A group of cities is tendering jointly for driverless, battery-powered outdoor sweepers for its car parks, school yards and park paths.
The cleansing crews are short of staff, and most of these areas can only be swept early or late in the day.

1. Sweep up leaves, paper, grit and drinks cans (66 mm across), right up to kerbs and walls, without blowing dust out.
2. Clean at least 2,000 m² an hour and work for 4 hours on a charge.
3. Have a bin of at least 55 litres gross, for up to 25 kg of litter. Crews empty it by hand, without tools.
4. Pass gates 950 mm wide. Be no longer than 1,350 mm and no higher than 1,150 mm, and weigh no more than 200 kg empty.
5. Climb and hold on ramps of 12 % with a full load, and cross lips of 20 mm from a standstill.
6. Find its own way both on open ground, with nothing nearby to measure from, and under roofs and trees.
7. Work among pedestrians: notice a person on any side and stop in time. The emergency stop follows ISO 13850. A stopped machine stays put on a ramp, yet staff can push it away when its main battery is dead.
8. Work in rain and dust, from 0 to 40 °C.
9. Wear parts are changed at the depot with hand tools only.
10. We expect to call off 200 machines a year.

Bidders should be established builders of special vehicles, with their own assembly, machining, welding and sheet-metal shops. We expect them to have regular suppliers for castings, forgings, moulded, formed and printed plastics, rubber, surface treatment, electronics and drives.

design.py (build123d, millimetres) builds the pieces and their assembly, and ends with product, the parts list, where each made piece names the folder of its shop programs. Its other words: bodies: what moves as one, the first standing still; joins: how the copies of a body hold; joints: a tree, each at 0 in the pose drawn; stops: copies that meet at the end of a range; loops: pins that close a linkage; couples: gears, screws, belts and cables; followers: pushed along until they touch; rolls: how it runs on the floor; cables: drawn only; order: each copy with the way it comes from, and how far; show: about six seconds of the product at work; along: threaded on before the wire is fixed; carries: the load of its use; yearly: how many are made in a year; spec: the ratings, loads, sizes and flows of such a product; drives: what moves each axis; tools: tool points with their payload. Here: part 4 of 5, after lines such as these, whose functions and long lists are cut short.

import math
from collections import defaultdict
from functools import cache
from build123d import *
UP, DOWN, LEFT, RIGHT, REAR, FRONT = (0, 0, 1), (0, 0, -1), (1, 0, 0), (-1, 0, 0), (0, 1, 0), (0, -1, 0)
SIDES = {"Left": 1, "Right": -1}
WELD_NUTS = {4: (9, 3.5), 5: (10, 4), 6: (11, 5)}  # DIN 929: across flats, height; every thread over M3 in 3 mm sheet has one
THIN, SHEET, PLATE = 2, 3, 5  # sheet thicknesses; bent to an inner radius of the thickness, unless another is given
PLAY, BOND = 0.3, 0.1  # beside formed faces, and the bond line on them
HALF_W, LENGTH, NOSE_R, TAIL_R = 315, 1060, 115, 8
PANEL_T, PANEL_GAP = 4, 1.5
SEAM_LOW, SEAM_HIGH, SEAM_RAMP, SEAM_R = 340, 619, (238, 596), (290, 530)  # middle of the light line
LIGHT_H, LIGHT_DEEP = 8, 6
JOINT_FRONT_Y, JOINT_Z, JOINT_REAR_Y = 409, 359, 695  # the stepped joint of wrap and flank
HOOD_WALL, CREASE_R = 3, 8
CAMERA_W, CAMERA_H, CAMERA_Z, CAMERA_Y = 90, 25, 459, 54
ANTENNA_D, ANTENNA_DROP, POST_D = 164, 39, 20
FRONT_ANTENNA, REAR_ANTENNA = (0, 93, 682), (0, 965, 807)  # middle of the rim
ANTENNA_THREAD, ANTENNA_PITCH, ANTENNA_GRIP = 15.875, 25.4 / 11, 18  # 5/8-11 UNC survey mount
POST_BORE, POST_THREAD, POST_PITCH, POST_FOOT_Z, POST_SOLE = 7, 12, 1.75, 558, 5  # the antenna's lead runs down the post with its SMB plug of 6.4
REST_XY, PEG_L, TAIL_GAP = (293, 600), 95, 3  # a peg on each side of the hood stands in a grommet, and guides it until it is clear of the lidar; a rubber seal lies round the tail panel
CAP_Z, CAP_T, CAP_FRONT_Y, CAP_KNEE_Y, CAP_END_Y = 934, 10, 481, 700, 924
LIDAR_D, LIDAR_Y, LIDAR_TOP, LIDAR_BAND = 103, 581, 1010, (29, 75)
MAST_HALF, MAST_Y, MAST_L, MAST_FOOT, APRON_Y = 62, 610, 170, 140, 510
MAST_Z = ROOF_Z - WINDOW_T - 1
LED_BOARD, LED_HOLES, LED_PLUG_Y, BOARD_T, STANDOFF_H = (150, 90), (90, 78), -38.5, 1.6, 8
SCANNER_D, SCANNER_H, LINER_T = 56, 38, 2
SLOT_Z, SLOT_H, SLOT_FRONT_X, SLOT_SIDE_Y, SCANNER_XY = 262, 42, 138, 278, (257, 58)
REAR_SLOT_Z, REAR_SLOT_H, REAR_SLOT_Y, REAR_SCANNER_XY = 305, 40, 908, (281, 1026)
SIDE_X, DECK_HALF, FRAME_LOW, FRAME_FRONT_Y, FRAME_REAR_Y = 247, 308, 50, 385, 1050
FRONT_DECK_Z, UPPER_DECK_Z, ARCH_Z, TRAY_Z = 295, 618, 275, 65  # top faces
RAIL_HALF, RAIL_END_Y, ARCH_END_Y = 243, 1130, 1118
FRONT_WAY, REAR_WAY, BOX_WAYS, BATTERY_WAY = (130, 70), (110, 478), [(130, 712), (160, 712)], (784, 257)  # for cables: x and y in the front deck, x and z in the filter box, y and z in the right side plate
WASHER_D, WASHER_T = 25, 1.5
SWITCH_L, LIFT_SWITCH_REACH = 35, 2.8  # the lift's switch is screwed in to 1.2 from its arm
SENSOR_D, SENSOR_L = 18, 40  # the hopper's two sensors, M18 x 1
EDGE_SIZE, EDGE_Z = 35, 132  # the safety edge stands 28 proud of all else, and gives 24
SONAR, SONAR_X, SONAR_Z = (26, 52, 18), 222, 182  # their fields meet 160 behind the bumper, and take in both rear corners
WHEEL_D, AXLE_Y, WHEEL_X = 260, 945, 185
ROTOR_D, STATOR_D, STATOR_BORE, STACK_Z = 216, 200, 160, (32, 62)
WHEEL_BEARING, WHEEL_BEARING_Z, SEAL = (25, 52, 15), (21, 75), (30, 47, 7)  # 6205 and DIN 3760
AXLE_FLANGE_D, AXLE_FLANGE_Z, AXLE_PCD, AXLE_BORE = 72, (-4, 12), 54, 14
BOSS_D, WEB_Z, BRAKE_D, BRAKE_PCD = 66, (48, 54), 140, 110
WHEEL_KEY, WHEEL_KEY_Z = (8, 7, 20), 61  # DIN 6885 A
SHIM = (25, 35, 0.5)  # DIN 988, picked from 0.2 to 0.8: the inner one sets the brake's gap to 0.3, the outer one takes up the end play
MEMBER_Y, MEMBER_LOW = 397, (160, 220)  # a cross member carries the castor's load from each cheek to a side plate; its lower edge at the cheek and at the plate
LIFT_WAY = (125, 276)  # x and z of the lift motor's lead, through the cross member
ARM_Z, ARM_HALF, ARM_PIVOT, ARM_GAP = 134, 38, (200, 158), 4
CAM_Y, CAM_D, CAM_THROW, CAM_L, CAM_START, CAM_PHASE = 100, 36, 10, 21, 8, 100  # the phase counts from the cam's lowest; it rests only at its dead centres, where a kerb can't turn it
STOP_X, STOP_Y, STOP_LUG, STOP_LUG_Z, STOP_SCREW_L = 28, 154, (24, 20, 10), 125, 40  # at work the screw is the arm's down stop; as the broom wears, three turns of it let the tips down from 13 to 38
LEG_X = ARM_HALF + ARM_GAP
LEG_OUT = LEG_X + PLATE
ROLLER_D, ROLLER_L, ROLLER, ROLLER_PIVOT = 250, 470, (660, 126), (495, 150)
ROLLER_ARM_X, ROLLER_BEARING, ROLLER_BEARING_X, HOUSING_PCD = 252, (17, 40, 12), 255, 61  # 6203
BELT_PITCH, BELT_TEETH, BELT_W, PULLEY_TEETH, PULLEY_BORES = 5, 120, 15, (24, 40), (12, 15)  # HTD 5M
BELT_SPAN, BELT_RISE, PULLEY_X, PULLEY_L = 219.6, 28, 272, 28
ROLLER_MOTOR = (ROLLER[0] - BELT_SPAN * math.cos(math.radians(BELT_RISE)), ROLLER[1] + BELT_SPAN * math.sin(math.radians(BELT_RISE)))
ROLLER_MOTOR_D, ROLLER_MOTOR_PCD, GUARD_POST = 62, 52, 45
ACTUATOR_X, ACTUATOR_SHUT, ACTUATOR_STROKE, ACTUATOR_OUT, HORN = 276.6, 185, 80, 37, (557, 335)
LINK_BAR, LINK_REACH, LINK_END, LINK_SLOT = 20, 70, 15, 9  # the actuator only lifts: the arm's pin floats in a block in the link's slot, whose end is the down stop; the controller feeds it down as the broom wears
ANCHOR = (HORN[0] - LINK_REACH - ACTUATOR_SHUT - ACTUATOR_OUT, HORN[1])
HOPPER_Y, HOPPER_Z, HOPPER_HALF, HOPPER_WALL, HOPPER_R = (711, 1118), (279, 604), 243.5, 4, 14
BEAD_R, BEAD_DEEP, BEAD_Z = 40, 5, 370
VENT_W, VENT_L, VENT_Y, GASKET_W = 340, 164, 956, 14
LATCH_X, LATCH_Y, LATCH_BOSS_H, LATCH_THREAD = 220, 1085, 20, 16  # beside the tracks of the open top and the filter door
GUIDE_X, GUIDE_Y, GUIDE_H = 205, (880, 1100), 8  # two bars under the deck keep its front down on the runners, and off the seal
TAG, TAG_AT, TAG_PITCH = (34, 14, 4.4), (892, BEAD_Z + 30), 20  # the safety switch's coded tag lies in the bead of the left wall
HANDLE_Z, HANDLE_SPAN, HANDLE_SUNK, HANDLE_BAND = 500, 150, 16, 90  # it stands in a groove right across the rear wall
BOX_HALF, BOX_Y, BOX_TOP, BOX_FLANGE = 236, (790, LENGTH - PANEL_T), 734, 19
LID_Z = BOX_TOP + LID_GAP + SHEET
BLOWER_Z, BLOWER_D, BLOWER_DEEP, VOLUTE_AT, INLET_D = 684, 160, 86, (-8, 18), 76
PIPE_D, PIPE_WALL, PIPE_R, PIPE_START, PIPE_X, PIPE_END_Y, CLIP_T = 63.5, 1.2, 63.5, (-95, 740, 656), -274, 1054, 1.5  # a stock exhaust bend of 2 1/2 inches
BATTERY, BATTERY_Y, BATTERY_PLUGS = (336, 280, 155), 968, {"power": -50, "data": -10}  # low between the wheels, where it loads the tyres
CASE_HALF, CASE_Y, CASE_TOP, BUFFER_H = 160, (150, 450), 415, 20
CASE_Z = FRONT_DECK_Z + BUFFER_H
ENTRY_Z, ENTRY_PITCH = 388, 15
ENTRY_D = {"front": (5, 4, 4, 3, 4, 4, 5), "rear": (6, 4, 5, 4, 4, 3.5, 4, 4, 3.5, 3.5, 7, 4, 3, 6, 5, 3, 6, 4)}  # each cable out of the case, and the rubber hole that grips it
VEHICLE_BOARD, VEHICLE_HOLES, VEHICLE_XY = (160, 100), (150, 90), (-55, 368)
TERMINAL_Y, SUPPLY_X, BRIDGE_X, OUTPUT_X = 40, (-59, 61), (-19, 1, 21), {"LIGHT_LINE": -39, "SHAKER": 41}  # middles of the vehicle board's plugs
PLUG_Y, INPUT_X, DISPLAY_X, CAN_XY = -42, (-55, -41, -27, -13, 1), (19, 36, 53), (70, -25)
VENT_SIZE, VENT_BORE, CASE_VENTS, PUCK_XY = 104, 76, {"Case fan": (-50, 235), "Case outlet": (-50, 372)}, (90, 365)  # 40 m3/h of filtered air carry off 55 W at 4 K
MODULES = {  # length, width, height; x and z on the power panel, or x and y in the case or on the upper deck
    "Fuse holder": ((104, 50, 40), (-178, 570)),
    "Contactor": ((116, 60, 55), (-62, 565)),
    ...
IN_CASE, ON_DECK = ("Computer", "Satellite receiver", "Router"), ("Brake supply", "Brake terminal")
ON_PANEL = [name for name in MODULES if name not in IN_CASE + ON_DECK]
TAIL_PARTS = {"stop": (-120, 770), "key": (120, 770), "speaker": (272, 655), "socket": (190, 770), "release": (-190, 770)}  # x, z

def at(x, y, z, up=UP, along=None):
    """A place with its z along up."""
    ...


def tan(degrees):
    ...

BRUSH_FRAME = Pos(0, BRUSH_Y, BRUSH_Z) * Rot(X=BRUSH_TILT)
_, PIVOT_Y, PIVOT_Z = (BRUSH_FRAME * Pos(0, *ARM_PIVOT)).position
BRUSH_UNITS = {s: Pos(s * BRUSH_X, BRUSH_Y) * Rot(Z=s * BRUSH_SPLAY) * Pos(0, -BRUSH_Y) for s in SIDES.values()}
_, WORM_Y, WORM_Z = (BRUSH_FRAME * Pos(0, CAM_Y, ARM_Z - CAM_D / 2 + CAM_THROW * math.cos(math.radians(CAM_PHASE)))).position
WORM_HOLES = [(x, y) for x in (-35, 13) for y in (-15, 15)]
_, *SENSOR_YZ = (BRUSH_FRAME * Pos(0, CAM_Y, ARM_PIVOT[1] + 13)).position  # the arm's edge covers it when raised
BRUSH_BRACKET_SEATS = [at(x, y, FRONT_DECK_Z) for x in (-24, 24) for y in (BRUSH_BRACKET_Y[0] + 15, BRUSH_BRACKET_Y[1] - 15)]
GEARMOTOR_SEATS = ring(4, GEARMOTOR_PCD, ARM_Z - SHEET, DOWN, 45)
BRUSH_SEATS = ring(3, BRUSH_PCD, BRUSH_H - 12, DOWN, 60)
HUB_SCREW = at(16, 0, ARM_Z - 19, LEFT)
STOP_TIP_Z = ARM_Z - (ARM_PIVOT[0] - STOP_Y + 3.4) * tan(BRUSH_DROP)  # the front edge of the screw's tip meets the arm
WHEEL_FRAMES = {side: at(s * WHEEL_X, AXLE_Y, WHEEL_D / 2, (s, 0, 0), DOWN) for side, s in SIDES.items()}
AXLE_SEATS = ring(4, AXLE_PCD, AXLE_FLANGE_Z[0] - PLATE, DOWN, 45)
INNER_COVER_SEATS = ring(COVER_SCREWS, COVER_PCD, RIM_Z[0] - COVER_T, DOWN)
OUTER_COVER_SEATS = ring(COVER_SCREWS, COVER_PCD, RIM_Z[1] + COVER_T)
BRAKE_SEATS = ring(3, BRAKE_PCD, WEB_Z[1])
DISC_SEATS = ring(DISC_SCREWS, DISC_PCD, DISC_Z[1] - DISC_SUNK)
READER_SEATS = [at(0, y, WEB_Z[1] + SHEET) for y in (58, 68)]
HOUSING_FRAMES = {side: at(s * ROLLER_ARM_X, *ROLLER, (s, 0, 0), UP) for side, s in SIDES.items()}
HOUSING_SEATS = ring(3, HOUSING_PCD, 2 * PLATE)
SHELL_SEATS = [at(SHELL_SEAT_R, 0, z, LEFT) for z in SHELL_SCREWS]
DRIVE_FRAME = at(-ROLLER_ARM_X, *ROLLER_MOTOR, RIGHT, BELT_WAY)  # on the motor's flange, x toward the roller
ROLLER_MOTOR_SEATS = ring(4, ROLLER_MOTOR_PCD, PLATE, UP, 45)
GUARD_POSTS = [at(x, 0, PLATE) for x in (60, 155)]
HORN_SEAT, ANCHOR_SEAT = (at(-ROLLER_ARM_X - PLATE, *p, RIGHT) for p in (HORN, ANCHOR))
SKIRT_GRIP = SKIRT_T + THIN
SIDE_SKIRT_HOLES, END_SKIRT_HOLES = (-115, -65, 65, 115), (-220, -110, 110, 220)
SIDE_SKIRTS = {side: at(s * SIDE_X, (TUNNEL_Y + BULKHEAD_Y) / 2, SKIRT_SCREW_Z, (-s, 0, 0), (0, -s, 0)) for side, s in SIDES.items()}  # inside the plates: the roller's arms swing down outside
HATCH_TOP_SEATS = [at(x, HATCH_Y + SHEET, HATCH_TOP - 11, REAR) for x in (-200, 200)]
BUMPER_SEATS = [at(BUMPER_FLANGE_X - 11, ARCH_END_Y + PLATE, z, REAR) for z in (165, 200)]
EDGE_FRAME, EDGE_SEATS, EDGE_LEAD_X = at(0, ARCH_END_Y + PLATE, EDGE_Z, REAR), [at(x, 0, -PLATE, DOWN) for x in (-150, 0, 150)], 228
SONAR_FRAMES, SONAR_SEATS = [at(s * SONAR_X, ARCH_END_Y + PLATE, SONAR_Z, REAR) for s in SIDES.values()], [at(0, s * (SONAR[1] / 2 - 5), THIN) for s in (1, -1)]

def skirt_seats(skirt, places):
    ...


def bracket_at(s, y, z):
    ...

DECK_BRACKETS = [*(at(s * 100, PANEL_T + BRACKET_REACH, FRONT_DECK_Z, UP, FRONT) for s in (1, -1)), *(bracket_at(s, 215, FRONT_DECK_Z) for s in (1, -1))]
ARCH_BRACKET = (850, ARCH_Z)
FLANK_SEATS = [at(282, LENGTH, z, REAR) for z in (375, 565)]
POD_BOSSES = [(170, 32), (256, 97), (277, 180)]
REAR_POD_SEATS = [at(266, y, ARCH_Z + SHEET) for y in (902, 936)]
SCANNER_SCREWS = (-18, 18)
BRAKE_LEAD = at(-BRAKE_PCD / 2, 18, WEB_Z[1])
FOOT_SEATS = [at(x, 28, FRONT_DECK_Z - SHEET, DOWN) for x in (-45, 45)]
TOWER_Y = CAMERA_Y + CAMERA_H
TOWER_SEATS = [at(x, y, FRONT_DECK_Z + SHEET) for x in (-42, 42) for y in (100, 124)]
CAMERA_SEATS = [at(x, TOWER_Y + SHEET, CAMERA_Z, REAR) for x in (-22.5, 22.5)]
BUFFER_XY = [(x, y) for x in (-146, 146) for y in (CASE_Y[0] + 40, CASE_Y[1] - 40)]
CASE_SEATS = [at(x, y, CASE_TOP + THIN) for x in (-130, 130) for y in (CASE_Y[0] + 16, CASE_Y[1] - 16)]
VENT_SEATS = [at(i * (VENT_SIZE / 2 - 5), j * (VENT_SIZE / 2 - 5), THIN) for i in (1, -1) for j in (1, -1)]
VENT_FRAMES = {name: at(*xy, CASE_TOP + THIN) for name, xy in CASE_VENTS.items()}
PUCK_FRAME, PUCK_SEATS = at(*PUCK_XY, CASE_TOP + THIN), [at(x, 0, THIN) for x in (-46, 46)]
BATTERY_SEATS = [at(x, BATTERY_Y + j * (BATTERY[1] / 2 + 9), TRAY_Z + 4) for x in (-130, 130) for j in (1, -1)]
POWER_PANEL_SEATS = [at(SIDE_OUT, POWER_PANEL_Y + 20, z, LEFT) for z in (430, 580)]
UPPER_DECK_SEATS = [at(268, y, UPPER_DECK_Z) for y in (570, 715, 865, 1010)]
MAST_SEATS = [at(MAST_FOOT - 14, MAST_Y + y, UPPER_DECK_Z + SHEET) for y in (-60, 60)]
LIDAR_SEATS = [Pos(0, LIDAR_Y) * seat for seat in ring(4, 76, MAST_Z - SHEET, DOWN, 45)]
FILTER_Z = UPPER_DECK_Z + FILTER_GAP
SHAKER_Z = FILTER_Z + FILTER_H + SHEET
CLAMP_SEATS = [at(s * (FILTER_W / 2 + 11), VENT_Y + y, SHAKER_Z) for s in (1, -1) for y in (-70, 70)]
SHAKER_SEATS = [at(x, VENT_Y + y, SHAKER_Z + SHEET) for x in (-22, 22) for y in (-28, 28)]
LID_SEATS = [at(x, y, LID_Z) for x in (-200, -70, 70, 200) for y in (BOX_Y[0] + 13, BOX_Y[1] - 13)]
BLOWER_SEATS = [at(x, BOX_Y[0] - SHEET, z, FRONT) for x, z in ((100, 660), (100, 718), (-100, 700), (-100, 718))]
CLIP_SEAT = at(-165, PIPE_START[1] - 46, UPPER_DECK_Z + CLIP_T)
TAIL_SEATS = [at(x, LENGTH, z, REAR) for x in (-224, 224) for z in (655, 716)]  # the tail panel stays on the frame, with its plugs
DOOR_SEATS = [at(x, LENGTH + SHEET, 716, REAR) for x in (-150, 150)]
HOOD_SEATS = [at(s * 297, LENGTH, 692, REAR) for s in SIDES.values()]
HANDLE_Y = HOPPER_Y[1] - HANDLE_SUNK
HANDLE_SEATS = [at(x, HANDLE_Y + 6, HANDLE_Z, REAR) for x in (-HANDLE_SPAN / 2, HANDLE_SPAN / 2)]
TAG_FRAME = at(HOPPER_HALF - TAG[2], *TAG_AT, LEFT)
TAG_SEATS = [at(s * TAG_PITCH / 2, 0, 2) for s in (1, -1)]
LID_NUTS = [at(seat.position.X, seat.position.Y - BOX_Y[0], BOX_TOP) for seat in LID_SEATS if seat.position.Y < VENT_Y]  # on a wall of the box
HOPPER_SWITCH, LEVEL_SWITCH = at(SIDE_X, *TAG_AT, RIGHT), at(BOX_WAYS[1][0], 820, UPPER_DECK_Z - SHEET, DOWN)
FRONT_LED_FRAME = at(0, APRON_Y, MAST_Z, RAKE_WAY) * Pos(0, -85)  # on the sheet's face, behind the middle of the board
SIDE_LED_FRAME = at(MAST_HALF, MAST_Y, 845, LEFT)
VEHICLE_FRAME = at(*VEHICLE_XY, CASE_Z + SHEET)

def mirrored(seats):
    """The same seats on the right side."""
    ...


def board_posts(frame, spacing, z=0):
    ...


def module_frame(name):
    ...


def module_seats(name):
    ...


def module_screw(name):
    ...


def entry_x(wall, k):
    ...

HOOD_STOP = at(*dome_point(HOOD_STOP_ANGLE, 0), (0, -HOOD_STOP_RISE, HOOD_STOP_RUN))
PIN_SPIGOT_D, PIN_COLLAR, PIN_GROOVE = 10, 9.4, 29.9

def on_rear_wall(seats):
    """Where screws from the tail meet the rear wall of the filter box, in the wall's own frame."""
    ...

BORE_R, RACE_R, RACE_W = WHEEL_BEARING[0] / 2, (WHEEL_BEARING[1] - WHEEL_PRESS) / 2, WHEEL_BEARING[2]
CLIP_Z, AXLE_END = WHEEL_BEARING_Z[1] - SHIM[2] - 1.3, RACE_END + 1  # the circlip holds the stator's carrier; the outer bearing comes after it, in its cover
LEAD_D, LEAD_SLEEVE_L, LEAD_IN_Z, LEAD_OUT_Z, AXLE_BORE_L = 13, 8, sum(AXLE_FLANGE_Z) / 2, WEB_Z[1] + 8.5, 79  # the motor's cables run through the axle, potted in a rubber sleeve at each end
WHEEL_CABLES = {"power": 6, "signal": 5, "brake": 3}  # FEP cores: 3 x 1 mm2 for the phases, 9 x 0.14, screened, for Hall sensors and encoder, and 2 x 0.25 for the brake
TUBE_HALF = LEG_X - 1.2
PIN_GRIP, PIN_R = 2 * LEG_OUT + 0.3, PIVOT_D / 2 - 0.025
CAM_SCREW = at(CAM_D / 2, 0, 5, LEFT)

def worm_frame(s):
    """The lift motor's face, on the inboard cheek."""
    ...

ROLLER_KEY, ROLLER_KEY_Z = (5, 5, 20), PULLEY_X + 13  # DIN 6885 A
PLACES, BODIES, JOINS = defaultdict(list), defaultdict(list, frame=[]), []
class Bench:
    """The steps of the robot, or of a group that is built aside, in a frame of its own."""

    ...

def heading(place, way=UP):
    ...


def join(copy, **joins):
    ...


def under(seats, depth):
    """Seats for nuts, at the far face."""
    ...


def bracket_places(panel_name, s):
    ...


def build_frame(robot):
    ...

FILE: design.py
def build_wheel(robot, side):
    frame, body = WHEEL_FRAMES[side], f"{side.lower()} wheel"
    wheel, inner, carrier, rim, outer = (Bench(f"{body} {name}", frame, body) for name in ("motor", "inner cover", "stator", "rim", "outer cover"))
    races = {"Wheel inner ring": "frame", "Wheel outer ring": body}

    cover = inner.put("Inner wheel cover", UP, 20)
    inner.put("Shaft seal", DOWN, 20, Pos(Z=WHEEL_BEARING_Z[0] - SEAL[2] - 0.5), press=cover)
    join(inner.unit(races, UP, 30, Pos(Z=WHEEL_BEARING_Z[0]))[1], press=cover)
    inner.put("Brake disc", UP, 30)
    inner.fasten("Countersunk screw M4x12", DISC_SEATS)  # their threadlocker seals the holes

    carrier.body = "frame"
    web = carrier.put("Stator carrier", UP, 20)
    carrier.put("Lead sleeve", RIGHT, 80, at(-BORE_R - LEAD_SLEEVE_L, 0, LEAD_OUT_Z, RIGHT), press=web)
    carrier.put("Stator", UP, 60, glue=web)
    carrier.put("Brake magnet", DOWN, 40)
    carrier.fasten("Screw M5x12", BRAKE_SEATS)
    carrier.put("Encoder reader", UP, 40)
    carrier.fasten("Screw M3x8", READER_SEATS)

    band = rim.put("Rim", UP, 20)
    rim.put("Rotor", UP, 80, glue=band)
    rim.put("Tyre", UP, 90, glue=band)

    lid = outer.put("Outer wheel cover", UP, 20)
    join(outer.unit(races, DOWN, 30, Pos(Z=WHEEL_BEARING_Z[1]))[1], press=lid)  # each cover is warmed to 120 C by itself, takes its bearing, and cools
    outer.put("Encoder ring", DOWN, 30, glue=lid)

    axle = wheel.put("Axle", UP, 20, body="frame")
    wheel.take(inner, UP, 100)
    wheel.put("Axle spacer", UP, 80, body="frame")
    wheel.put("Shim", UP, 60, Pos(Z=WEB_Z[0] - SHIM[2]), "frame")  # picked by depth gauge, from the spacer to the brake disc
    wheel.put("Wheel key", LEFT, 140, Pos(BORE_R - 4, 0, WHEEL_KEY_Z), "frame")
    wheel.take(carrier, UP, 100)  # the cables are drawn through one by one, with a hook in the axle's open end, and get their plugs afterwards
    wheel.put("Lead sleeve", RIGHT, 30, at(1 - AXLE_FLANGE_D / 2, 0, LEAD_IN_Z, RIGHT), "frame", press=axle)
    wheel.put("Axle plug", DOWN, 20, Pos(Z=-8), "frame", press=axle)
    wheel.put("Circlip", UP, 30, Pos(Z=CLIP_Z + 0.05), "frame", snap=axle)
    wheel.put("Shim", UP, 40, Pos(Z=WHEEL_BEARING_Z[1] - SHIM[2]), "frame")  # picked to leave the wheel 0.1 of end play
    wheel.take(rim, UP, 100)  # both covers' spigots are wetted with flange sealant
    wheel.fasten("Countersunk screw M4x12", INNER_COVER_SEATS)
    wheel.take(outer, UP, 50)  # cold: its bearing slides onto the axle, and then its spigot into the rim
    wheel.fasten("Countersunk screw M4x12", OUTER_COVER_SEATS)
    robot.take(wheel, heading(frame), 150)
    robot.fasten("Screw M8x16", [frame * seat for seat in AXLE_SEATS])


def build_roller(robot):
    roller = Bench("roller", at(0, *ROLLER, RIGHT), "roller")
    shaft = roller.put("Roller shaft", UP, 20)
    for half in (Location(), Rot(Z=180)):
        roller.put("Roller brush", heading(half, LEFT), 60, half)
        roller.fasten("Wing screw", [half * seat for seat in SHELL_SEATS], 140)
    robot.take(roller, DOWN, 280)
    robot.put("Cross shaft", LEFT, 600, at(0, *ROLLER_PIVOT, LEFT, UP), "roller arms")

    for (side, s), name in zip(SIDES.items(), ("Idler arm", "Drive arm")):
        arm, frame, out = Bench(name.lower(), body="roller arms"), HOUSING_FRAMES[side], (s, 0, 0)
        plate = arm.put(name, out, 20)
        if name == "Drive arm":
            arm.put("Actuator pin", RIGHT, 40, HORN_SEAT, weld=plate)
        housing = arm.put("Bearing housing", out, 30, frame)
        arm.fasten("Screw M5x10", [frame * seat for seat in HOUSING_SEATS])
        inner_ring, outer_ring = arm.unit({"Roller inner ring": "roller", "Roller outer ring": None}, (-s, 0, 0), 30, frame * Pos(Z=ROLLER_BEARING_X - ROLLER_ARM_X))
        join(inner_ring, press=shaft)
        join(outer_ring, press=housing)
        if name == "Drive arm":
            arm.unit({"Roller motor": None, "Roller motor shaft": "roller motor"}, LEFT, 70, DRIVE_FRAME)
            arm.fasten("Screw M5x12", [DRIVE_FRAME * seat for seat in ROLLER_MOTOR_SEATS])
        robot.take(arm, out, 240)
        end = at(s * (ROLLER_ARM_X + PLATE), *ROLLER_PIVOT, out)
        robot.fasten("Large washer", [end], 80, "roller arms")
        robot.fasten("Screw M6x12", [end * Pos(Z=WASHER_T)], 80, "roller arms")  # the arms are levelled, and their flats set in retaining compound
        seats = skirt_seats(Location(), SIDE_SKIRT_HOLES)
        robot.put("Side skirt", DOWN, 120, SIDE_SKIRTS[side])
        strip = Bench(f"{side.lower()} side strip", SIDE_SKIRTS[side])
        strip.weld_nuts(strip.put("Side strip", UP, 20), {5: seats})
        robot.take(strip, DOWN, 120)
        robot.fasten("Screw M5x12", [SIDE_SKIRTS[side] * seat for seat in under(seats, SKIRT_GRIP + SHEET)])

    small, large = DRIVE_FRAME * Pos(Z=PULLEY_X - ROLLER_ARM_X), roller.frame * Pos(Z=PULLEY_X)
    robot.put("Roller key", heading(roller.frame, LEFT), 30, roller.frame * Pos(PULLEY_BORES[1] / 2 - 3, 0, ROLLER_KEY_Z), "roller")
    for name, place, key_top, screw, body in (("Motor pulley", small, PULLEY_BORES[0] / 2 + 1.5, 6, "roller motor"), ("Roller pulley", large, PULLEY_BORES[1] / 2 + 2, 8, "roller")):
        robot.put(name, RIGHT, 60, place, body)
        robot.fasten(f"Set screw M5x{screw}", [place * at(key_top + screw, 0, 4, LEFT)], 30, body)
    robot.form("Belt", "wound", small * Pos(Z=PULLEY_L - 10), "roller arms")  # endless: it goes on with the small pulley and is tensioned by the motor's slots
    posts = [DRIVE_FRAME * post for post in GUARD_POSTS]
    robot.fasten("Guard post", posts, 60, "roller arms")
    robot.put("Belt guard", RIGHT, 50, DRIVE_FRAME, "roller arms")
    robot.fasten("Screw M5x10", [post * Pos(Z=GUARD_POST + THIN) for post in posts], body="roller arms")

    lift = Bench("roller lift", body="actuator rod")
    case, eye = (at(-ACTUATOR_X, *pin, REAR, DOWN) for pin in (ANCHOR, HORN))
    lift.step([lift.lay("Actuator", case, "actuator"), lift.lay("Actuator rod", eye * Pos(Z=-LINK_REACH))], RIGHT, 20)
    lift.put("Float link", REAR, 30, eye)
    lift.put("Slide block", RIGHT, 30, eye, "float")
    robot.take(lift, RIGHT, 70)
    for k, (seat, body) in enumerate(((ANCHOR_SEAT, "frame"), (HORN_SEAT, "roller arms")), 1):
        robot.put("Small E-clip", UP, 90, seat * Rot(Z=180) * Pos(Z=PIN_GROOVE + 0.025), body, snap=f"Actuator pin-{k}")

    hatch = Bench("roller hatch")
    sheet = hatch.put("Roller hatch", REAR, 20)
    hatch.put("Mouth gasket", REAR, 120, glue=sheet)
    robot.take(hatch, UP, 420)
    robot.fasten("Knurled screw", HATCH_TOP_SEATS)


def build_side_brush(robot, side):
    s, name = SIDES[side], side.lower()
    centre, inboard = BRUSH_UNITS[s], (-s, 0, 0)
    arm = Bench(f"{name} arm", centre * BRUSH_FRAME, f"{name} brush arm")
    channel = arm.put("Brush arm", UP, 20)
    tube = arm.put("Pivot tube", LEFT, 100, at(0, *ARM_PIVOT, LEFT), weld=channel)
    arm.fasten("Pivot bush", [at(end * TUBE_HALF, *ARM_PIVOT, (end, 0, 0)) for end in (1, -1)], press=tube)
    arm.unit({"Brush motor": None, "Brush motor shaft": f"{name} brush"}, UP, 70, at(0, 0, ARM_Z + SHEET, DOWN))
    arm.put("Wrap guard", DOWN, 60)
    arm.fasten("Screw M5x12", GEARMOTOR_SEATS, 60)
    arm.put("Brush hub", DOWN, 50, body=f"{name} brush")
    arm.fasten("Set screw M5x8", [HUB_SCREW * Pos(Z=-0.5)], 60, f"{name} brush")

    unit, worm = Bench(f"{name} brush unit", centre), worm_frame(s)
    shaft = at(*worm.position, (s, 0, 0), heading(BRUSH_FRAME * Rot(X=CAM_PHASE), DOWN))
    mount = unit.put("Brush mount", UP, 20)
    cheeks = {end: unit.put("Brush cheek", DOWN, 130, Pos(X=min(end * LEG_X, end * LEG_OUT)), weld=mount) for end in (1, -1)}
    stop = BRUSH_FRAME * at(s * STOP_X, STOP_Y, 0, UP, (s, 0, 0))
    unit.put("Stop lug", heading(stop, DOWN), 80, stop * Pos(Z=STOP_LUG_Z), weld=cheeks[s])
    for end, cheek in cheeks.items():
        unit.put("Cam bush", (-end, 0, 0), 20, at(end * LEG_X, WORM_Y, WORM_Z, (-end, 0, 0)), press=cheek)
    unit.step([unit.lay("Lift motor", worm), unit.lay("Lift motor shaft", shaft, f"{name} cam")], inboard, 40)
    unit.fasten("Screw M4x10", [worm * Pos(u, v, PLATE) for u, v in WORM_HOLES], 20)
    unit.put("Lift cam", (s, 0, 0), 20, shaft * Pos(CAM_THROW, 0, CAM_START), f"{name} cam")
    unit.put("Cam shaft", (s, 0, 0), 110, shaft, f"{name} cam")
    unit.fasten("Set screw M4x10", [shaft * at(13, 0, CAM_START + CAM_SCREW.position.Z, LEFT)], 50, f"{name} cam")
    screw = Bench(f"{name} stop screw", centre * stop)
    screw.put("Stop screw", DOWN, 20, at(0, 0, STOP_TIP_Z - STOP_SCREW_L, DOWN))
    screw.put("Thin nut M8", UP, 40, at(0, 0, STOP_LUG_Z - STOP_LUG[2], DOWN))
    unit.take(screw, heading(stop, DOWN), 60)
    unit.take(arm, heading(BRUSH_FRAME, FRONT), 180)
    pin = at(s * LEG_OUT, PIVOT_Y, PIVOT_Z, (s, 0, 0))
    unit.put("E-clip", REAR, 60, pin * Rot(Z=-90) * Pos(Z=-PIN_GRIP - 1.125), snap=unit.put("Pivot pin", (s, 0, 0), 110, pin))
    unit.put("Lift switch", inboard, 60, at(-s * LEG_X, *SENSOR_YZ, (s, 0, 0)))
    robot.take(unit, [heading(centre * BRUSH_FRAME, (0, 0, -58)), (0, 0, -290)], None)
    robot.fasten("Screw M5x10", [centre * seat for seat in BRUSH_BRACKET_SEATS])


def fit_brush(robot, side):
    frame, body = BRUSH_UNITS[SIDES[side]] * BRUSH_FRAME, f"{side.lower()} brush"
    robot.put("Side brush", heading(frame, DOWN), 120, frame, body)
    robot.fasten("Cap screw M6x20", [frame * seat for seat in BRUSH_SEATS], 120, body)


def fit_modules(bench, names):
    for name in names:
        bench.put(name, heading(module_frame(name)), 120, module_frame(name))
        bench.fasten({3: "Screw M3x6", 4: "Screw M4x8"}[module_screw(name)], [module_frame(name) * seat for seat in module_seats(name)], 120)


def fit_board(bench, name, sheet, frame, spacing):
    for post in board_posts(frame, spacing, -SHEET):
        bench.put("Standoff", heading(frame, DOWN), 20, post, press=sheet)
    bench.put(name, heading(frame), 40, frame * Pos(Z=STANDOFF_H - SHEET))
    bench.fasten("Screw M3x6", board_posts(frame, spacing, STANDOFF_H - SHEET + BOARD_T))


def build_electrics(robot):
    robot.put("Battery", REAR, 340, at(0, BATTERY_Y, TRAY_Z))
    robot.fasten("Screw M6x12", BATTERY_SEATS, 240)
    power = Bench("power panel")
    power.put("Power panel", REAR, 20)
    fit_modules(power, ON_PANEL)
    robot.take(power, UP, 240)
    robot.fasten("Screw M5x10", POWER_PANEL_SEATS + mirrored(POWER_PANEL_SEATS), 70)

    case, cover = Bench("electronics case"), Bench("case cover")
    tray = case.put("Case tray", UP, 20)
    fit_board(case, "Vehicle board", tray, VEHICLE_FRAME, VEHICLE_HOLES)
    fit_modules(case, IN_CASE)
    case.put("Front entry seal", FRONT, 20, at(0, CASE_Y[0], ENTRY_Z, FRONT), glue=tray)
    case.put("Rear entry seal", REAR, 20, at(0, CASE_Y[1], ENTRY_Z, REAR), glue=tray)
    sheet = cover.put("Case cover", UP, 20)
    for s in SIDES.values():
        cover.put("Case gasket", DOWN, 110, at(s * (CASE_HALF + THIN), sum(CASE_Y) / 2, (CASE_Z + CASE_TOP - THIN) / 2, (-s, 0, 0)), glue=sheet)
    for name, frame, seats in (*((name, frame, VENT_SEATS) for name, frame in VENT_FRAMES.items()), ("Radio antenna", PUCK_FRAME, PUCK_SEATS)):
        cover.put(name, UP, 50, frame)
        cover.fasten("Screw M3x6", [frame * seat for seat in seats], 50)
    robot.fasten("Buffer", [at(x, y, FRONT_DECK_Z) for x, y in BUFFER_XY], 60)
    robot.take(case, UP, 330)
    robot.fasten("Screw M6x10", [at(x, y, CASE_Z + SHEET) for x, y in BUFFER_XY], 120)
    robot.take(cover, UP, 330)
    robot.fasten("Screw M3x6", CASE_SEATS)

    tower = Bench("camera tower")
    tower.put("Camera tower", UP, 20)
    tower.put("Camera", FRONT, 40, at(0, CAMERA_Y, CAMERA_Z))
    tower.fasten("Screw M3x8", CAMERA_SEATS, 80)
    robot.take(tower, UP, 400)
    robot.fasten("Screw M5x10", TOWER_SEATS, 300)


def fit_scanner(robot, name, place, outward):
    pod = Bench(name.lower())
    pod.put(name, UP, 20)
    pod.unit({"Scanner": None, "Scanner cap": None}, outward, 80, place)
    pod.fasten("Screw M3x8", [place * at(u, 0, -LINER_T, DOWN) for u in SCANNER_SCREWS])
    robot.take(pod, outward, 160)


def build_air_path(robot):
    box = Bench("upper deck")
    deck = box.put("Upper deck", UP, 20)
    feet = [Pos(Z=UPPER_DECK_Z - SHAKER_Z) * seat for seat in CLAMP_SEATS]
    box.weld_nuts(deck, {5: under(MAST_SEATS + mirrored(MAST_SEATS), 2 * SHEET) + under([CLIP_SEAT], CLIP_T + SHEET), 6: feet})
    blower_nuts = under([Pos(Y=-BOX_Y[0]) * seat for seat in BLOWER_SEATS], 2 * SHEET)
    ends = [box.put_with_nuts("Filter box front", UP, 140, {4: LID_NUTS, 5: blower_nuts}, at(0, BOX_Y[0], 0), weld=deck),
            box.put_with_nuts("Filter box rear", UP, 140, {4: LID_NUTS, 5: under(on_rear_wall(TAIL_SEATS + DOOR_SEATS), SHEET)}, at(0, BOX_Y[1], 0, UP, RIGHT), weld=deck)]
    for s in (1, -1):
        box.put("Filter box side", (s, 0, 0), 80, at(s * BOX_HALF, sum(BOX_Y) / 2, 0, UP, (0, s, 0)), weld=[deck, *ends])
        box.put("Latch boss", UP, 140, at(s * LATCH_X, LATCH_Y, UPPER_DECK_Z), weld=deck)
        box.put("Hopper guide", DOWN, 20, Pos(X=s * GUIDE_X), weld=deck)
    box.fasten("Grommet 12", [at(x, BOX_Y[0], z, FRONT) for x, z in BOX_WAYS], snap=ends[0])
    box.fasten("Grommet 12", [at(s * REST_XY[0], REST_XY[1], UPPER_DECK_Z) for s in (1, -1)], snap=deck)
    box.put("Vent gasket", DOWN, 20, glue=deck)
    box.put("Filter gasket", [(0, -20, 0), (0, 0, 140)], None, glue=deck)
    box.put("Level switch", [(0, 0, 20), (0, 30, 0), (0, 0, 120)], None, LEVEL_SWITCH)
    robot.take(box, UP, 100)
    robot.fasten("Screw M5x10", UPPER_DECK_SEATS + mirrored(UPPER_DECK_SEATS), 140)
    fit_modules(robot, ON_DECK)

    shaker = Bench("shaker")
    plate = shaker.put("Shaker frame", UP, 20)
    for seat in SHAKER_SEATS:
        shaker.put("Clinch stud", DOWN, 40, seat * Pos(Z=-2 * SHEET), press=plate)
    shaker.unit({"Shaker motor": None, "Shaker weight": "shaker"}, UP, 40, at(0, VENT_Y, SHAKER_Z))
    shaker.fasten("Lock nut M4", SHAKER_SEATS, 60)
    robot.fasten("Shaker post", [seat * Pos(Z=WELD_NUTS[6][1]) for seat in feet], 140)
    robot.fasten("Buffer", [seat * Pos(Z=-SHEET - BUFFER_H) for seat in CLAMP_SEATS], 100)
    robot.take(shaker, [(0, -20, 0), (0, 0, 100)], None)
    robot.fasten("Screw M6x10", CLAMP_SEATS, 80)
    robot.unit({"Blower": None, "Impeller": "fan"}, UP, 160, at(0, BOX_Y[0], BLOWER_Z, FRONT))
    robot.fasten("Screw M5x10", BLOWER_SEATS, 140)
    robot.put("Lid gasket", UP, 40)
    robot.put("Filter lid", UP, 60)
    robot.fasten("Screw M4x8", LID_SEATS)


def build_tail(robot):
    tail, door = Bench("tail panel"), Bench("filter door")
    plate = tail.put("Tail panel", REAR, 20)
    places = {name: at(x, LENGTH, z, REAR) for name, (x, z) in TAIL_PARTS.items()}
    for name, parts in (("stop", ("Stop button", "Stop head")), ("key", ("Key switch",)), ("socket", ("Charge socket",)), ("release", ("Release button",))):
        tail.unit(dict.fromkeys(parts), REAR, 70, places[name])
        tail.put("Ring nut", FRONT, 70, places[name])
    tail.put("Speaker", FRONT, 60, places["speaker"] * Pos(Z=-PANEL_T), glue=plate)
    tail.put("Gutter", FRONT, 40, glue=plate)
    tail.put("Tail seal", UP, 220, glue=plate)
    robot.take(tail, [(0, 6, 0), (0, 0, 30), (0, 100, 0)], None)
    robot.fasten("Screw M5x12", TAIL_SEATS, 70)
    robot.put("Filter", REAR, 280, at(0, VENT_Y, FILTER_Z))  # it is changed this way too, by its grip
    sheet = door.put("Filter door", REAR, 20)
    door.put("Door gasket", FRONT, 20, glue=sheet)
    robot.take(door, [(0, 0, 4.5), (0, 80, 0)], None)
    robot.fasten("Thumb screw", DOOR_SEATS, 70)


def build_turret(robot):
    turret = Bench("turret")
    top = turret.put("Mast top", UP, 20)
    half_turn = Pos(0, MAST_Y) * Rot(Z=180) * Pos(0, -MAST_Y)
    sheets = [(top, FRONT_LED_FRAME)] + [(turret.put("Mast leg", DOWN, 330, turn, weld=top), turn * SIDE_LED_FRAME) for turn in (Location(), half_turn)]
    for sheet, frame in sheets:
        fit_board(turret, "Light board", sheet, frame, LED_HOLES)
    turret.unit({"Lidar": None, "Lidar window": None}, UP, 40, at(0, LIDAR_Y, MAST_Z))
    turret.fasten("Screw M4x8", LIDAR_SEATS, 330)
    robot.take(turret, UP, 220)
    robot.fasten("Screw M5x10", MAST_SEATS + mirrored(MAST_SEATS), 420)


def hang_panel(robot, name, light, places, way, travel):
    bench = Bench(name.lower())
    skin = bench.put(name, UP, 20)
    for place in places:
        bench.put("Panel bracket", heading(place, RIGHT), 60, place, glue=skin)
    bench.put(light, UP, 40, glue=skin)
    robot.take(bench, way, travel)
    robot.fasten("Screw M5x10", [place * Pos(Z=THIN) for place in places], 60)


def build_covers(robot):
    hang_panel(robot, "Front wrap", "Front light line", DECK_BRACKETS + bracket_places("wrap", 1) + bracket_places("wrap", -1), UP, 920)
    for side, s in SIDES.items():
        hang_panel(robot, f"{side} flank", f"{side} light line", bracket_places("flank", s) + [bracket_at(s, *ARCH_BRACKET)], (s, 0, 0), 100)
    robot.fasten("Screw M5x12", FLANK_SEATS + mirrored(FLANK_SEATS), 70)

    exhaust = Bench("exhaust")
    exhaust.put("Exhaust pipe", UP, 20)
    exhaust.put("Pipe clip", LEFT, 120)
    robot.take(exhaust, [(-30, 0, 0), (0, 0, 200)], None)
    robot.fasten("Screw M5x10", [CLIP_SEAT], 160)

    build_tail(robot)
    build_hood(robot)


def build_hood(robot):
    hood, foot, mast = Bench("hood"), Bench("hood foot"), Bench("front antenna")
    block = foot.put("Hood foot", UP, 20)
    foot.fasten("Insert", [seat * Pos(Z=-SHEET) for seat in FOOT_SEATS], press=block)  # knurled and set hot
    mast.put("Front antenna post", UP, 20, at(*FRONT_ANTENNA[:2], POST_FOOT_Z))
    mast.put("Antenna", UP, 40, at(*FRONT_ANTENNA))  # its lead hangs free through the post
    shell = hood.put("Hood", UP, 20)
    join(hood.unit({"Stop button": None, "Stop head": None}, heading(HOOD_STOP), 70, HOOD_STOP)[0], glue=shell)  # bedded in sealant, which takes up the dome's curve
    hood.put("Ring nut", heading(HOOD_STOP, DOWN), 70, HOOD_STOP * Pos(Z=PANEL_T - HOOD_WALL - BOND))
    hood.put("Camera pane", FRONT, 80, glue=hood.put("Camera recess", REAR, 1100, glue=shell))
    hood.take(foot, REAR, 1100)
    join(block, glue=shell)
    for side, s in SIDES.items():
        hood.put(f"{side} hood rest", [(-20 * s, 0, 0), (0, 0, -340)], None, glue=shell)
        corner, seat = Bench(f"{side.lower()} hood block"), HOOD_SEATS[s < 0]
        block = corner.put(f"{side} hood block", UP, 20)
        corner.fasten("Insert", [seat * Pos(Z=-PANEL_T)], press=block)
        hood.take(corner, [(-20 * s, 0, 0), (0, 80, 0)], None)
        join(block, glue=shell)
    hood.put("Antenna boss", DOWN, 320, glue=shell)
    hood.put("Antenna well", DOWN, 500, glue=shell)
    hood.take(mast, UP, 300)
    hood.put("Antenna", UP, 100, at(*REAR_ANTENNA))
    hood.fasten("Hollow screw", [at(*FRONT_ANTENNA[:2], POST_FOOT_Z - POST_SOLE, DOWN)], 240)  # each slides over its lead, so that no antenna has to turn
    hood.fasten("Antenna screw", [at(*REAR_ANTENNA[:2], REAR_ANTENNA[2] - ANTENNA_DROP - POST_SOLE, DOWN)], 60)
    hood.form("Post collar", "poured", glue=shell)
    bead = hood.form("Turret bead", "poured", glue=shell)
    hood.put("Turret cap", UP, 220, glue=hood.put("Turret window", DOWN, 640, glue=bead))
    robot.take(hood, UP, 740)  # for fuses and electrics, four screws free it again, and its two antenna leads and the stop's are unplugged under its raised edge
    robot.fasten("Screw M5x10", FOOT_SEATS, 300)
    robot.fasten("Screw M5x12", HOOD_SEATS, 70)
    robot.put("Lidar seal", UP, 100, at(0, LIDAR_Y, CAP_Z), press="Lidar-1")  # stretched onto it


def build_hopper(robot):
    hopper = Bench("hopper", body="hopper")
    hopper.put("Hopper", UP, 20)
    hopper.put("Handle", REAR, 40, at(0, HANDLE_Y, HANDLE_Z, REAR))
    hopper.fasten("Cap screw M6x20", HANDLE_SEATS)
    for piece, depth in (("Large washer", 0), ("Lock nut M6", WASHER_T)):  # through the open top
        hopper.step([hopper.lay(piece, seat) for seat in under(HANDLE_SEATS, 6 + HOPPER_WALL + depth)], [(0, VENT_Y - HANDLE_Y, 0), (0, 0, 160)], None)
    hopper.put("Hopper tag", LEFT, 20, TAG_FRAME)
    hopper.fasten("Screw M4x12", [TAG_FRAME * seat for seat in TAG_SEATS])
    nuts = [at(HOPPER_HALF - BEAD_DEEP - HOPPER_WALL, (TAG_FRAME * seat).position.Y, TAG_AT[1], RIGHT) for seat in TAG_SEATS]
    hopper.step([hopper.lay("Lock nut M4", seat) for seat in nuts], [(-100, 0, 0), (0, 0, 260)], None)
    robot.take(hopper, REAR, 460)
    for (side, s), name in zip(SIDES.items(), ("Latch", "Catch")):
        robot.unit({name: None, f"{name} pin": f"{side.lower()} latch"}, [(0, 0, 50), (0, 60, 0)], None, at(s * LATCH_X, LATCH_Y, UPPER_DECK_Z + LATCH_BOSS_H, UP, (0, s, 0)))


def build_bumper(robot):
    bumper = Bench("bumper")
    bumper.put("Bumper plate", REAR, 20)
    bumper.put("Safety edge", REAR, 40, EDGE_FRAME)
    bumper.fasten("Screw M5x10", [EDGE_FRAME * seat for seat in EDGE_SEATS])
    for frame in SONAR_FRAMES:
        bumper.put("Sonar", REAR, 40, frame)
        bumper.fasten("Screw M3x6", [frame * seat for seat in SONAR_SEATS])
    robot.take(bumper, REAR, 60)
    robot.fasten("Screw M5x12", BUMPER_SEATS + mirrored(BUMPER_SEATS))

def build_robot():
    robot = Bench("robot")
    build_frame(robot)
    for side, s in SIDES.items():
        fit_scanner(robot, f"{side} rear pod", at(s * REAR_SCANNER_XY[0], REAR_SCANNER_XY[1], REAR_SLOT_Z - REAR_SLOT_H / 2, UP, REAR), (s, 0.4, 0))
    robot.fasten("Screw M5x8", REAR_POD_SEATS + mirrored(REAR_POD_SEATS), 60)
    for side in SIDES:
        build_wheel(robot, side)
    build_roller(robot)
    for side, s in SIDES.items():
        build_side_brush(robot, side)
        fit_scanner(robot, f"{side} pod", at(s * SCANNER_XY[0], SCANNER_XY[1], SLOT_Z - SLOT_H / 2), (s, -1, 0))
        robot.fasten("Tapping screw", [at(s * x, y, FRONT_DECK_Z) for x, y in POD_BOSSES])
    build_electrics(robot)
    build_air_path(robot)
    build_turret(robot)
    build_covers(robot)
    build_bumper(robot)
    build_hopper(robot)
    for side in SIDES:
        fit_brush(robot, side)
    return robot.steps


ORDER = build_robot()


def copies(name, piece):
    return [place * piece for place in PLACES[name]]


# ---- Harness
POWER, SIGNAL, DATA = "#d8601c rubber", "black rubber", "#5a5e66 rubber"
DROP_Y, OVER_Z = 486, 660  # leads from the top come forward over the upper deck and drop in front of the power panel


def laid(d, corners, body="frame"):
    """Points and directions along straight runs whose corners are rounded to 3.3 diameters."""
    corners = [Vector(corner) for corner in corners]
    ways = [(b - a).normalized() for a, b in zip(corners, corners[1:])]
    through = [(corners[0], ways[0])]
    for corner, before, after in zip(corners[1:], ways, ways[1:]):
        reach = max(3.3 * d * tan(before.get_angle(after) / 2), d)
        through += [(corner - before * reach, before), (corner + after * reach, after)]
    return [[body, [round(v, 1) for v in p], [round(v, 3) for v in way]] for p, way in [*through, (corners[-1], ways[-1])]]


def cable(d, finish, *corners, then=None):
    """then: the body and the plug that the cable reaches in a free loop."""
    loop = [[then[0], [round(v, 1) for v in then[1].position], heading(then[1], DOWN)]] if then else []
    return {"d": d, "finish": finish, "through": laid(d, corners) + loop}


def port(name, u, row=-1):
    """row: 1 for the safety relay's upper row of plugs."""
    _, width, height = MODULES[name][0]
    return (module_frame(name) * Pos(u, row * (width / 2 - 10), height)).position


def board_plug(x, y):
    return (VEHICLE_FRAME * Pos(x, y, STANDOFF_H - SHEET + BOARD_T)).position


def out_of(name, u, y=DROP_Y, row=-1):
    """From a module's plug on the power panel forward to y."""
    plug = port(name, u, row)
    return [plug, (plug.X, y, plug.Z)]


def off_deck(name, u, z, y):
    """From a module's plug on the upper deck up to z, and forward to y."""
    plug = port(name, u)
    return [plug, (plug.X, plug.Y, z), (plug.X, y, z)]


def jumper(d, finish, start, end, y):
    return cable(d, finish, *out_of(*start, y), *out_of(*end, y)[::-1])


def in_case(d, start, end, z, finish=DATA):
    return cable(d, finish, start, (start.X, start.Y, z), (end.X, end.Y, z), end)


def from_case(finish, plug, wall, k, *onward, rise=0, then=None):
    """From a plug in the case out through the k-th hole of a wall, up by rise, and onward."""
    x, (inside, outside) = entry_x(wall, k), (CASE_Y[0] + 30, CASE_Y[0] - 32) if wall == "front" else (CASE_Y[1] - 30, DROP_Y)
    within = [(x, plug.Y, ENTRY_Z)] if abs(plug.Y - inside) < 25 else [(plug.X, plug.Y, ENTRY_Z), (x, inside, ENTRY_Z)]
    return cable(ENTRY_D[wall][k], finish, plug, *within, (x, outside, ENTRY_Z), *[(x, outside, ENTRY_Z + rise)] * bool(rise), *onward, then=then)


def wheel_cables(side, s):
    def inside(*points):
        return [(WHEEL_FRAMES[side] * Pos(p)).position for p in points]

    def down_to_axle(y, z, across, out=0):
        x = s * (WHEEL_X + low + out)
        return [(s * 272, y, z + 215), (s * 272, 755, z + 215), (s * 272, 755, z), (s * 272, 825, z), (x, 825, z), (x, AXLE_Y + across, z)]

    def lead(kind, finish, u, y, z, across):
        return cable(WHEEL_CABLES[kind], finish, *out_of("Wheel driver", u * s, y), *down_to_axle(y, z, across), *inside((3, s * across, low), (3, s * across, high + 1.5), (-winding, s * across, high)))

    winding, low, high, beside, (coil_x, coil_y, _) = STATOR_BORE / 2, LEAD_IN_Z, LEAD_OUT_Z, 3.6, BRAKE_LEAD.position
    brake_y = DROP_Y - 40 - 3 * s
    return [lead("power", POWER, 50, DROP_Y - 16, 225, -2.5), lead("signal", DATA, 60, DROP_Y - 6, 232, 3),
            cable(WHEEL_CABLES["brake"], POWER, *off_deck("Brake terminal", -12 - 5 * s, 676 - 3 * s, brake_y), (s * 272, brake_y, 640), *down_to_axle(brake_y, 218, 0.6, beside),
                  *inside((-1, 0.6 * s, low + beside), (-1, 0.6 * s, high - beside), (-34, 0.6 * s, high - beside), (coil_x, coil_y, high), (coil_x, coil_y, WEB_Z[0]))),
            cable(2, DATA, *inside((-70.3, 46, high + 2), (-8, 46, high + 2)))]


def bumper_cable(s, u, x, z, lane):
    """From the safety relay along the side plate, and under the wheel's arch to the back of the bumper."""
    y, front, high, low = DROP_Y + 14 - lane, 742 - lane, 515 + lane, 243 + lane
    return cable(3, SIGNAL, *out_of("Safety relay", u, y, 1), (s * 262, y, high), (s * 262, front, high), (s * 262, front, low), (s * 262, 812, low), (s * 192, 812, low), (s * 192, 1085, low),
                 (s * x, 1100, low - 25), (s * x, 1100, z), (s * x, ARCH_END_Y + PLATE, z))


def latch_cable(s):
    """From the safety relay along the upper deck and under the tail panel's edge to a latch's sensor."""
    z, hub = UPPER_DECK_Z + 1.8, UPPER_DECK_Z + LATCH_BOSS_H + 4
    return cable(3, SIGNAL, *out_of("Safety relay", 30 * s, 504, 1), (s * 246, 490, 650), (s * 246, 535, 650), (s * 246, 570, z), (s * 246, LENGTH + 8, z), (s * 252, LATCH_Y, hub), (s * (LATCH_X + 12), LATCH_Y, hub))


def side_cables(side, s):
    def on_unit(inboard, y, z):
        return (BRUSH_UNITS[s] * Pos(-s * inboard, y, z)).position

    k, (way_x, way_y), (x, y), floor = s < 0, FRONT_WAY, SCANNER_XY, SLOT_Z - SLOT_H / 2
    motor = BRUSH_UNITS[s] * BRUSH_FRAME * Pos(Z=ARM_Z + SHEET + 153.5)
    lift, tail, (lead_x, lead_z) = LEG_OUT + 16.5, LEG_X - LIFT_SWITCH_REACH + SWITCH_L, LIFT_WAY
    return [
        cable(6, POWER, *out_of("Brush driver", 25 * s, DROP_Y - 24), (s * 195, DROP_Y - 24, 455), (s * 195, 260, 455), then=(f"{side.lower()} brush arm", motor)),
        from_case(POWER, board_plug(BRIDGE_X[k], TERMINAL_Y), "rear", 1 + 2 * k, (s * lead_x, DROP_Y, 335), (s * lead_x, DROP_Y, lead_z), (s * lead_x, MEMBER_Y - 18, lead_z),
                  on_unit(lift, WORM_Y + 118, WORM_Z), on_unit(lift, WORM_Y + 100, WORM_Z)),
        from_case(SIGNAL, board_plug(INPUT_X[k], PLUG_Y), "front", 5 - 4 * k, (s * (way_x - 4), way_y, ENTRY_Z - 20), (s * (way_x - 4), way_y, SENSOR_YZ[1]),
                  on_unit(tail + 20, *SENSOR_YZ), on_unit(tail, *SENSOR_YZ)),
        from_case(DATA, port("Router", 8 + 16 * s), "front", 6 - 6 * k, (s * (way_x + 2), way_y - 3, ENTRY_Z), (s * (way_x + 2), way_y - 3, floor - 28), (s * x, y - 1.6, floor - 28), (s * x, y - 1.6, floor)),
        cable(3, SIGNAL, *out_of("Safety relay", 15 - 2 * s, DROP_Y - 8), (s * 140, 440, 480), (s * (way_x + 2), way_y + 3, 440), (s * (way_x + 2), way_y + 3, floor - 22), (s * x, y + 2.6, floor - 22), (s * x, y + 2.6, floor)),
    ]


def light_board_cable(k, frame, *down):
    plug = frame * Pos(0, LED_PLUG_Y, STANDOFF_H - SHEET + BOARD_T)
    return from_case(SIGNAL, board_plug(DISPLAY_X[k], PLUG_Y), "rear", (5, 8, 9)[k], *down, (plug * Pos(0, -30, 13)).position, (plug * Pos(Z=13)).position, plug.position, rise=OVER_Z - ENTRY_Z)


def light_line_link(s):
    """From the wrap's run to a flank's, behind their joint."""
    slope = (SEAM_HIGH - SEAM_LOW) / (SEAM_RAMP[1] - SEAM_RAMP[0])
    ends = [(y, SEAM_LOW + slope * (y - SEAM_RAMP[0])) for y in (JOINT_FRONT_Y - 15, JOINT_FRONT_Y + 15)]
    return cable(3, POWER, *((s * (HALF_W - LIGHT_DEEP - away), *end) for away, end in ((0, ends[0]), (18, ends[0]), (18, ends[1]), (0, ends[1]))))


def battery_cable(d, finish, x, y, z, *onward):
    """Up from its plug, along the back of the bulkhead, out through the right side plate and up its outer face."""
    plug_y, top = BATTERY_Y - BATTERY[1] / 2 - 7, TRAY_Z + BATTERY[2] - 10
    y, z = BATTERY_WAY[0] + y, BATTERY_WAY[1] + z
    return cable(d, finish, (x, plug_y, top), (x, plug_y, z), (x - 55, y, z), (z - 533, y, z), (z - 533, y, y - 255), *onward)


def tail_cable(d, finish, start, name, deep, x=None):
    """Over the filter's lid to a device in the tail panel."""
    tail_x, z = TAIL_PARTS[name]
    return cable(d, finish, *start, (x or tail_x, start[-1][1], 690), (x or tail_x, 760, z), *[(x, 960, z), (tail_x, 990, z)] * bool(x), (tail_x, LENGTH - deep, z))


def harness():
    (box_x, box_z), over, (speaker_x, speaker_z) = BOX_WAYS[0], OVER_Z - ENTRY_Z, TAIL_PARTS["speaker"]
    (_, switch_y, switch_z), (level_x, level_y, level_z) = HOPPER_SWITCH.position, LEVEL_SWITCH.position
    (scanner_x, scanner_y), scanner_z = REAR_SCANNER_XY, REAR_SLOT_Z - REAR_SLOT_H / 2
    feed, power_x, data_x, lid = ANTENNA_GRIP + 3 - ANTENNA_DROP, BATTERY_PLUGS["power"], BATTERY_PLUGS["data"], LID_Z + 5
    release = port("Brake terminal", 18)
    brake, (fan_x, fan_y), front_y, rear_y = [port("Brake supply", u) for u in (-30, -15, 30)], CASE_VENTS["Case fan"], FRONT_ANTENNA[1], REAR_ANTENNA[1]
    return [
        battery_cable(7, POWER, power_x - 10, 4.5, -4, (-280, 484, 534), *out_of("Fuse holder", -33, 484)[::-1]),
        battery_cable(7, POWER, power_x + 10, -4.5, -4, (-280, 452, 524), *out_of("Contactor", -12, 452)[::-1]),
        battery_cable(5, DATA, data_x, 0, 5, (-271, 498, 508), (-120, 498, 500), (110, 498, 500), *out_of("Wheel driver", 5, 498)[::-1]),
        jumper(7, POWER, ("Contactor", -36), ("Fuse holder", 32), 478),
        jumper(7, POWER, ("Contactor", -26), ("Fuse holder", 23), 468),
        jumper(11, POWER, ("Fuse holder", 12), ("Wheel driver", -35), 440),
        jumper(9, POWER, ("Fuse holder", -22), ("Roller driver", -22), 474),
        jumper(8, POWER, ("Fuse holder", 0), ("Converter 24 V", 40), 428),
        jumper(8, POWER, ("Converter 24 V", 28), ("Converter 12 V", -16), 460),
        jumper(8, POWER, ("Converter 24 V", -20), ("Safety relay", 29), 474),
        jumper(5, SIGNAL, ("Safety relay", -10), ("Contactor", 30), 486),
        jumper(7, POWER, ("Safety relay", -17), ("Brush driver", -12), 490),
        jumper(4, DATA, ("Brush driver", 33), ("Wheel driver", -22), 508),
        jumper(4, DATA, ("Brush driver", -33), ("Roller driver", 38), 508),
        cable(6, POWER, *out_of("Converter 24 V", 10, 496), (brake[0].X - 20, 496, 690), (brake[0].X, brake[0].Y, 690), brake[0]),
        cable(5, POWER, *out_of("Safety relay", 22, 490, 1), (brake[1].X, 490, 700), (brake[1].X, brake[1].Y, 700), brake[1]),
        cable(5, POWER, *out_of("Safety relay", 15, 436, 1), *out_of("Wheel driver", 35, 436)[::-1]),
        cable(5, POWER, *out_of("Wheel driver", 22, 424), *off_deck("Brake terminal", 5, 690, 424)[::-1]),
        tail_cable(4, SIGNAL, [brake[2], (brake[2].X, brake[2].Y, 715), (brake[2].X - 15, 505, 715)], "release", 45),
        tail_cable(4, SIGNAL, [(release.X, release.Y, release.Z)], "release", 45, release.X),
        from_case(POWER, board_plug(SUPPLY_X[0], TERMINAL_Y) + (0, 0, 12), "rear", 0, *out_of("Converter 24 V", -40)[::-1]),
        from_case(POWER, board_plug(SUPPLY_X[1], TERMINAL_Y) + (0, 0, 12), "rear", 16, *out_of("Safety relay", -25)[::-1]),
        from_case(POWER, port("Computer", 50), "rear", 10, *out_of("Converter 12 V", 18)[::-1]),
        from_case(DATA, board_plug(*CAN_XY), "rear", 11, *out_of("Brush driver", 8)[::-1]),
        in_case(4, port("Computer", 66), board_plug(CAN_XY[0], CAN_XY[1] - 2), 376),
        in_case(5, port("Computer", 36), port("Router", -28), 402),
        in_case(4, port("Computer", 20), port("Satellite receiver", -22), 376),
        in_case(6, port("Computer", -20), port("Router", 31), 398, POWER),
        in_case(4, port("Computer", -30), port("Satellite receiver", -12), 384, POWER),
        cable(3, POWER, port("Computer", -10), port("Computer", -10) + (0, 0, 22), (fan_x, fan_y, 400), (fan_x, fan_y, CASE_TOP + THIN + 37)),
        cable(4, SIGNAL, port("Router", 3), port("Router", 3) + (0, 0, 20), (*PUCK_XY, 392), PUCK_FRAME.position),
        *(lead for side, s in SIDES.items() for lead in wheel_cables(side, s) + side_cables(side, s)),
        cable(8, POWER, *out_of("Roller driver", 10, 490), (-104, 484, 345), then=("roller arms", at(-100, ROLLER_MOTOR[0], ROLLER_MOTOR[1] + ROLLER_MOTOR_D / 2 - 1))),
        cable(7, POWER, *out_of("Roller driver", -8, 462), (-186, 462, OVER_Z + 30), (-30, DROP_Y, BLOWER_Z), (-30, 600, BLOWER_Z), (0, 630, BLOWER_Z), (0, BOX_Y[0] - BLOWER_DEEP - 46, BLOWER_Z)),
        from_case(POWER, board_plug(BRIDGE_X[2], TERMINAL_Y), "rear", 4, (-200, DROP_Y, 400), then=("actuator", at(-ACTUATOR_X, ANCHOR[0] + 102, ANCHOR[1] + 38, REAR))),
        from_case(POWER, board_plug(OUTPUT_X["SHAKER"], TERMINAL_Y), "rear", 6, (box_x, 520, box_z), (box_x, 840, box_z), (-60, 860, box_z), (-60, VENT_Y, box_z), (-35, VENT_Y, box_z), rise=over),
        from_case(POWER, board_plug(OUTPUT_X["LIGHT_LINE"], TERMINAL_Y), "front", 4, (85, 100, SEAM_LOW), (85, LIGHT_DEEP, SEAM_LOW)),
        from_case(SIGNAL, board_plug(INPUT_X[2], PLUG_Y), "rear", 7, *out_of("Safety relay", -14, DROP_Y, 1)[::-1], rise=110),
        cable(4, SIGNAL, *out_of("Safety relay", 9, 478, 1), (270, 478, 540), (270, 800, 540), (304, switch_y, switch_z + 50), (304, switch_y, switch_z), (SIDE_X + SENSOR_L, switch_y, switch_z)),
        *(latch_cable(s) for s in SIDES.values()),
        bumper_cable(1, 3, SONAR_X, SONAR_Z, 0),
        bumper_cable(1, -3, EDGE_LEAD_X, EDGE_Z, 4),
        bumper_cable(-1, -22, SONAR_X, SONAR_Z, 0),
        from_case(SIGNAL, board_plug(INPUT_X[4], PLUG_Y), "rear", 17, (level_x, 520, box_z), (level_x, level_y, box_z), (level_x, level_y, level_z + SENSOR_L), rise=over),
        light_board_cable(0, Pos(0, MAST_Y) * Rot(Z=180) * Pos(0, -MAST_Y) * SIDE_LED_FRAME, (-82, 520, OVER_Z + 20), (-82, MAST_Y, 720)),
        light_board_cable(1, FRONT_LED_FRAME),
        light_board_cable(2, SIDE_LED_FRAME, (82, 520, OVER_Z + 20), (82, MAST_Y, 720)),
        from_case(DATA, port("Router", -14), "rear", 13, (0, LIDAR_Y - 75, OVER_Z), (0, LIDAR_Y, OVER_Z), (0, LIDAR_Y, MAST_Z - 14), rise=over),
        from_case(DATA, port("Router", 14), "rear", 14, (288, DROP_Y, 400), (288, 793, 400), (298, 793, 250), (298, 985, 250), (scanner_x, scanner_y - 1.6, 250), (scanner_x, scanner_y - 1.6, scanner_z)),
        cable(3, SIGNAL, *out_of("Safety relay", 21, 456), (294, 456, 406), (294, 798, 406), (304, 798, 244), (304, 1000, 244), (scanner_x, scanner_y + 2.6, 244), (scanner_x, scanner_y + 2.6, scanner_z)),
        from_case(DATA, port("Router", -21), "rear", 2, (-288, 450, 412), (-288, 793, 412), (-298, 793, 250), (-298, 985, 250), (-scanner_x, scanner_y - 1.6, 250), (-scanner_x, scanner_y - 1.6, scanner_z)),
        cable(3, SIGNAL, *out_of("Safety relay", -31, 493), (-294, 493, 430), (-294, 798, 430), (-304, 798, 244), (-304, 1000, 244), (-scanner_x, scanner_y + 2.6, 244), (-scanner_x, scanner_y + 2.6, scanner_z)),
        from_case(DATA, port("Computer", 26), "front", 2, (0, CASE_Y[0] - 32, CAMERA_Z), (0, TOWER_Y, CAMERA_Z)),
        from_case(SIGNAL, port("Satellite receiver", 0), "front", 3, (110, 105, 400), (110, 105, 500), (60, 125, 500), (60, 125, 420), (25, 105, 420), (0, front_y, 520), (0, front_y, FRONT_ANTENNA[2] + feed)),
        from_case(SIGNAL, port("Satellite receiver", 20), "rear", 15, (142, 520, 720), (142, 770, lid), (142, 1010, lid), (60, 1010, lid), (60, 900, lid), (0, 900, lid), (0, rear_y, lid),
                  (0, rear_y, REAR_ANTENNA[2] + feed), rise=over),
        from_case(SIGNAL, port("Computer", 58), "rear", 12, (speaker_x, 500, speaker_z), (speaker_x, LENGTH - PANEL_T - 17, speaker_z), rise=over),
        cable(4, SIGNAL, *out_of("Safety relay", -8, 400, 1), (HOOD_STOP * Pos(Z=-80)).position, (HOOD_STOP * Pos(Z=-47)).position),
        tail_cable(5, SIGNAL, out_of("Safety relay", -4, 470), "stop", 47),
        tail_cable(5, SIGNAL, out_of("Safety relay", 2, 470), "key", 45),
        tail_cable(3, SIGNAL, out_of("Wheel driver", 12, 506), "key", 45, 112),
        tail_cable(4, SIGNAL, out_of("Safety relay", 8, 464), "socket", 28, 176),
        tail_cable(9, POWER, out_of("Fuse holder", -11, 416), "socket", 28),
        *(light_line_link(s) for s in SIDES.values()),
    ]


CABLES = harness()


# ---- Product
PITCH = {3: 0.5, 4: 0.7, 5: 0.8, 6: 1, 8: 1.25}
WHITE, BLACK, STEEL, ALUMINIUM = "#f1f2f5 plastic", "#141416 plastic", "mild steel S235", "aluminium 6061-T6"
SCREWS = {  # standard, thread, length
    **{f"Screw M{d}x{n}": ("ISO7380", d, n) for d, lengths in {3: (6, 8), 4: (8, 10, 12), 5: (8, 10, 12), 6: (10, 12), 8: (16, 20)}.items() for n in lengths},
    "Cap screw M6x20": ("ISO4762", 6, 20),
    **{f"Set screw M{d}x{n}": ("ISO4026", d, n) for d, n in ((4, 10), (5, 6), (5, 8))},
    "Countersunk screw M4x12": ("ISO10642", 4, 12),
}
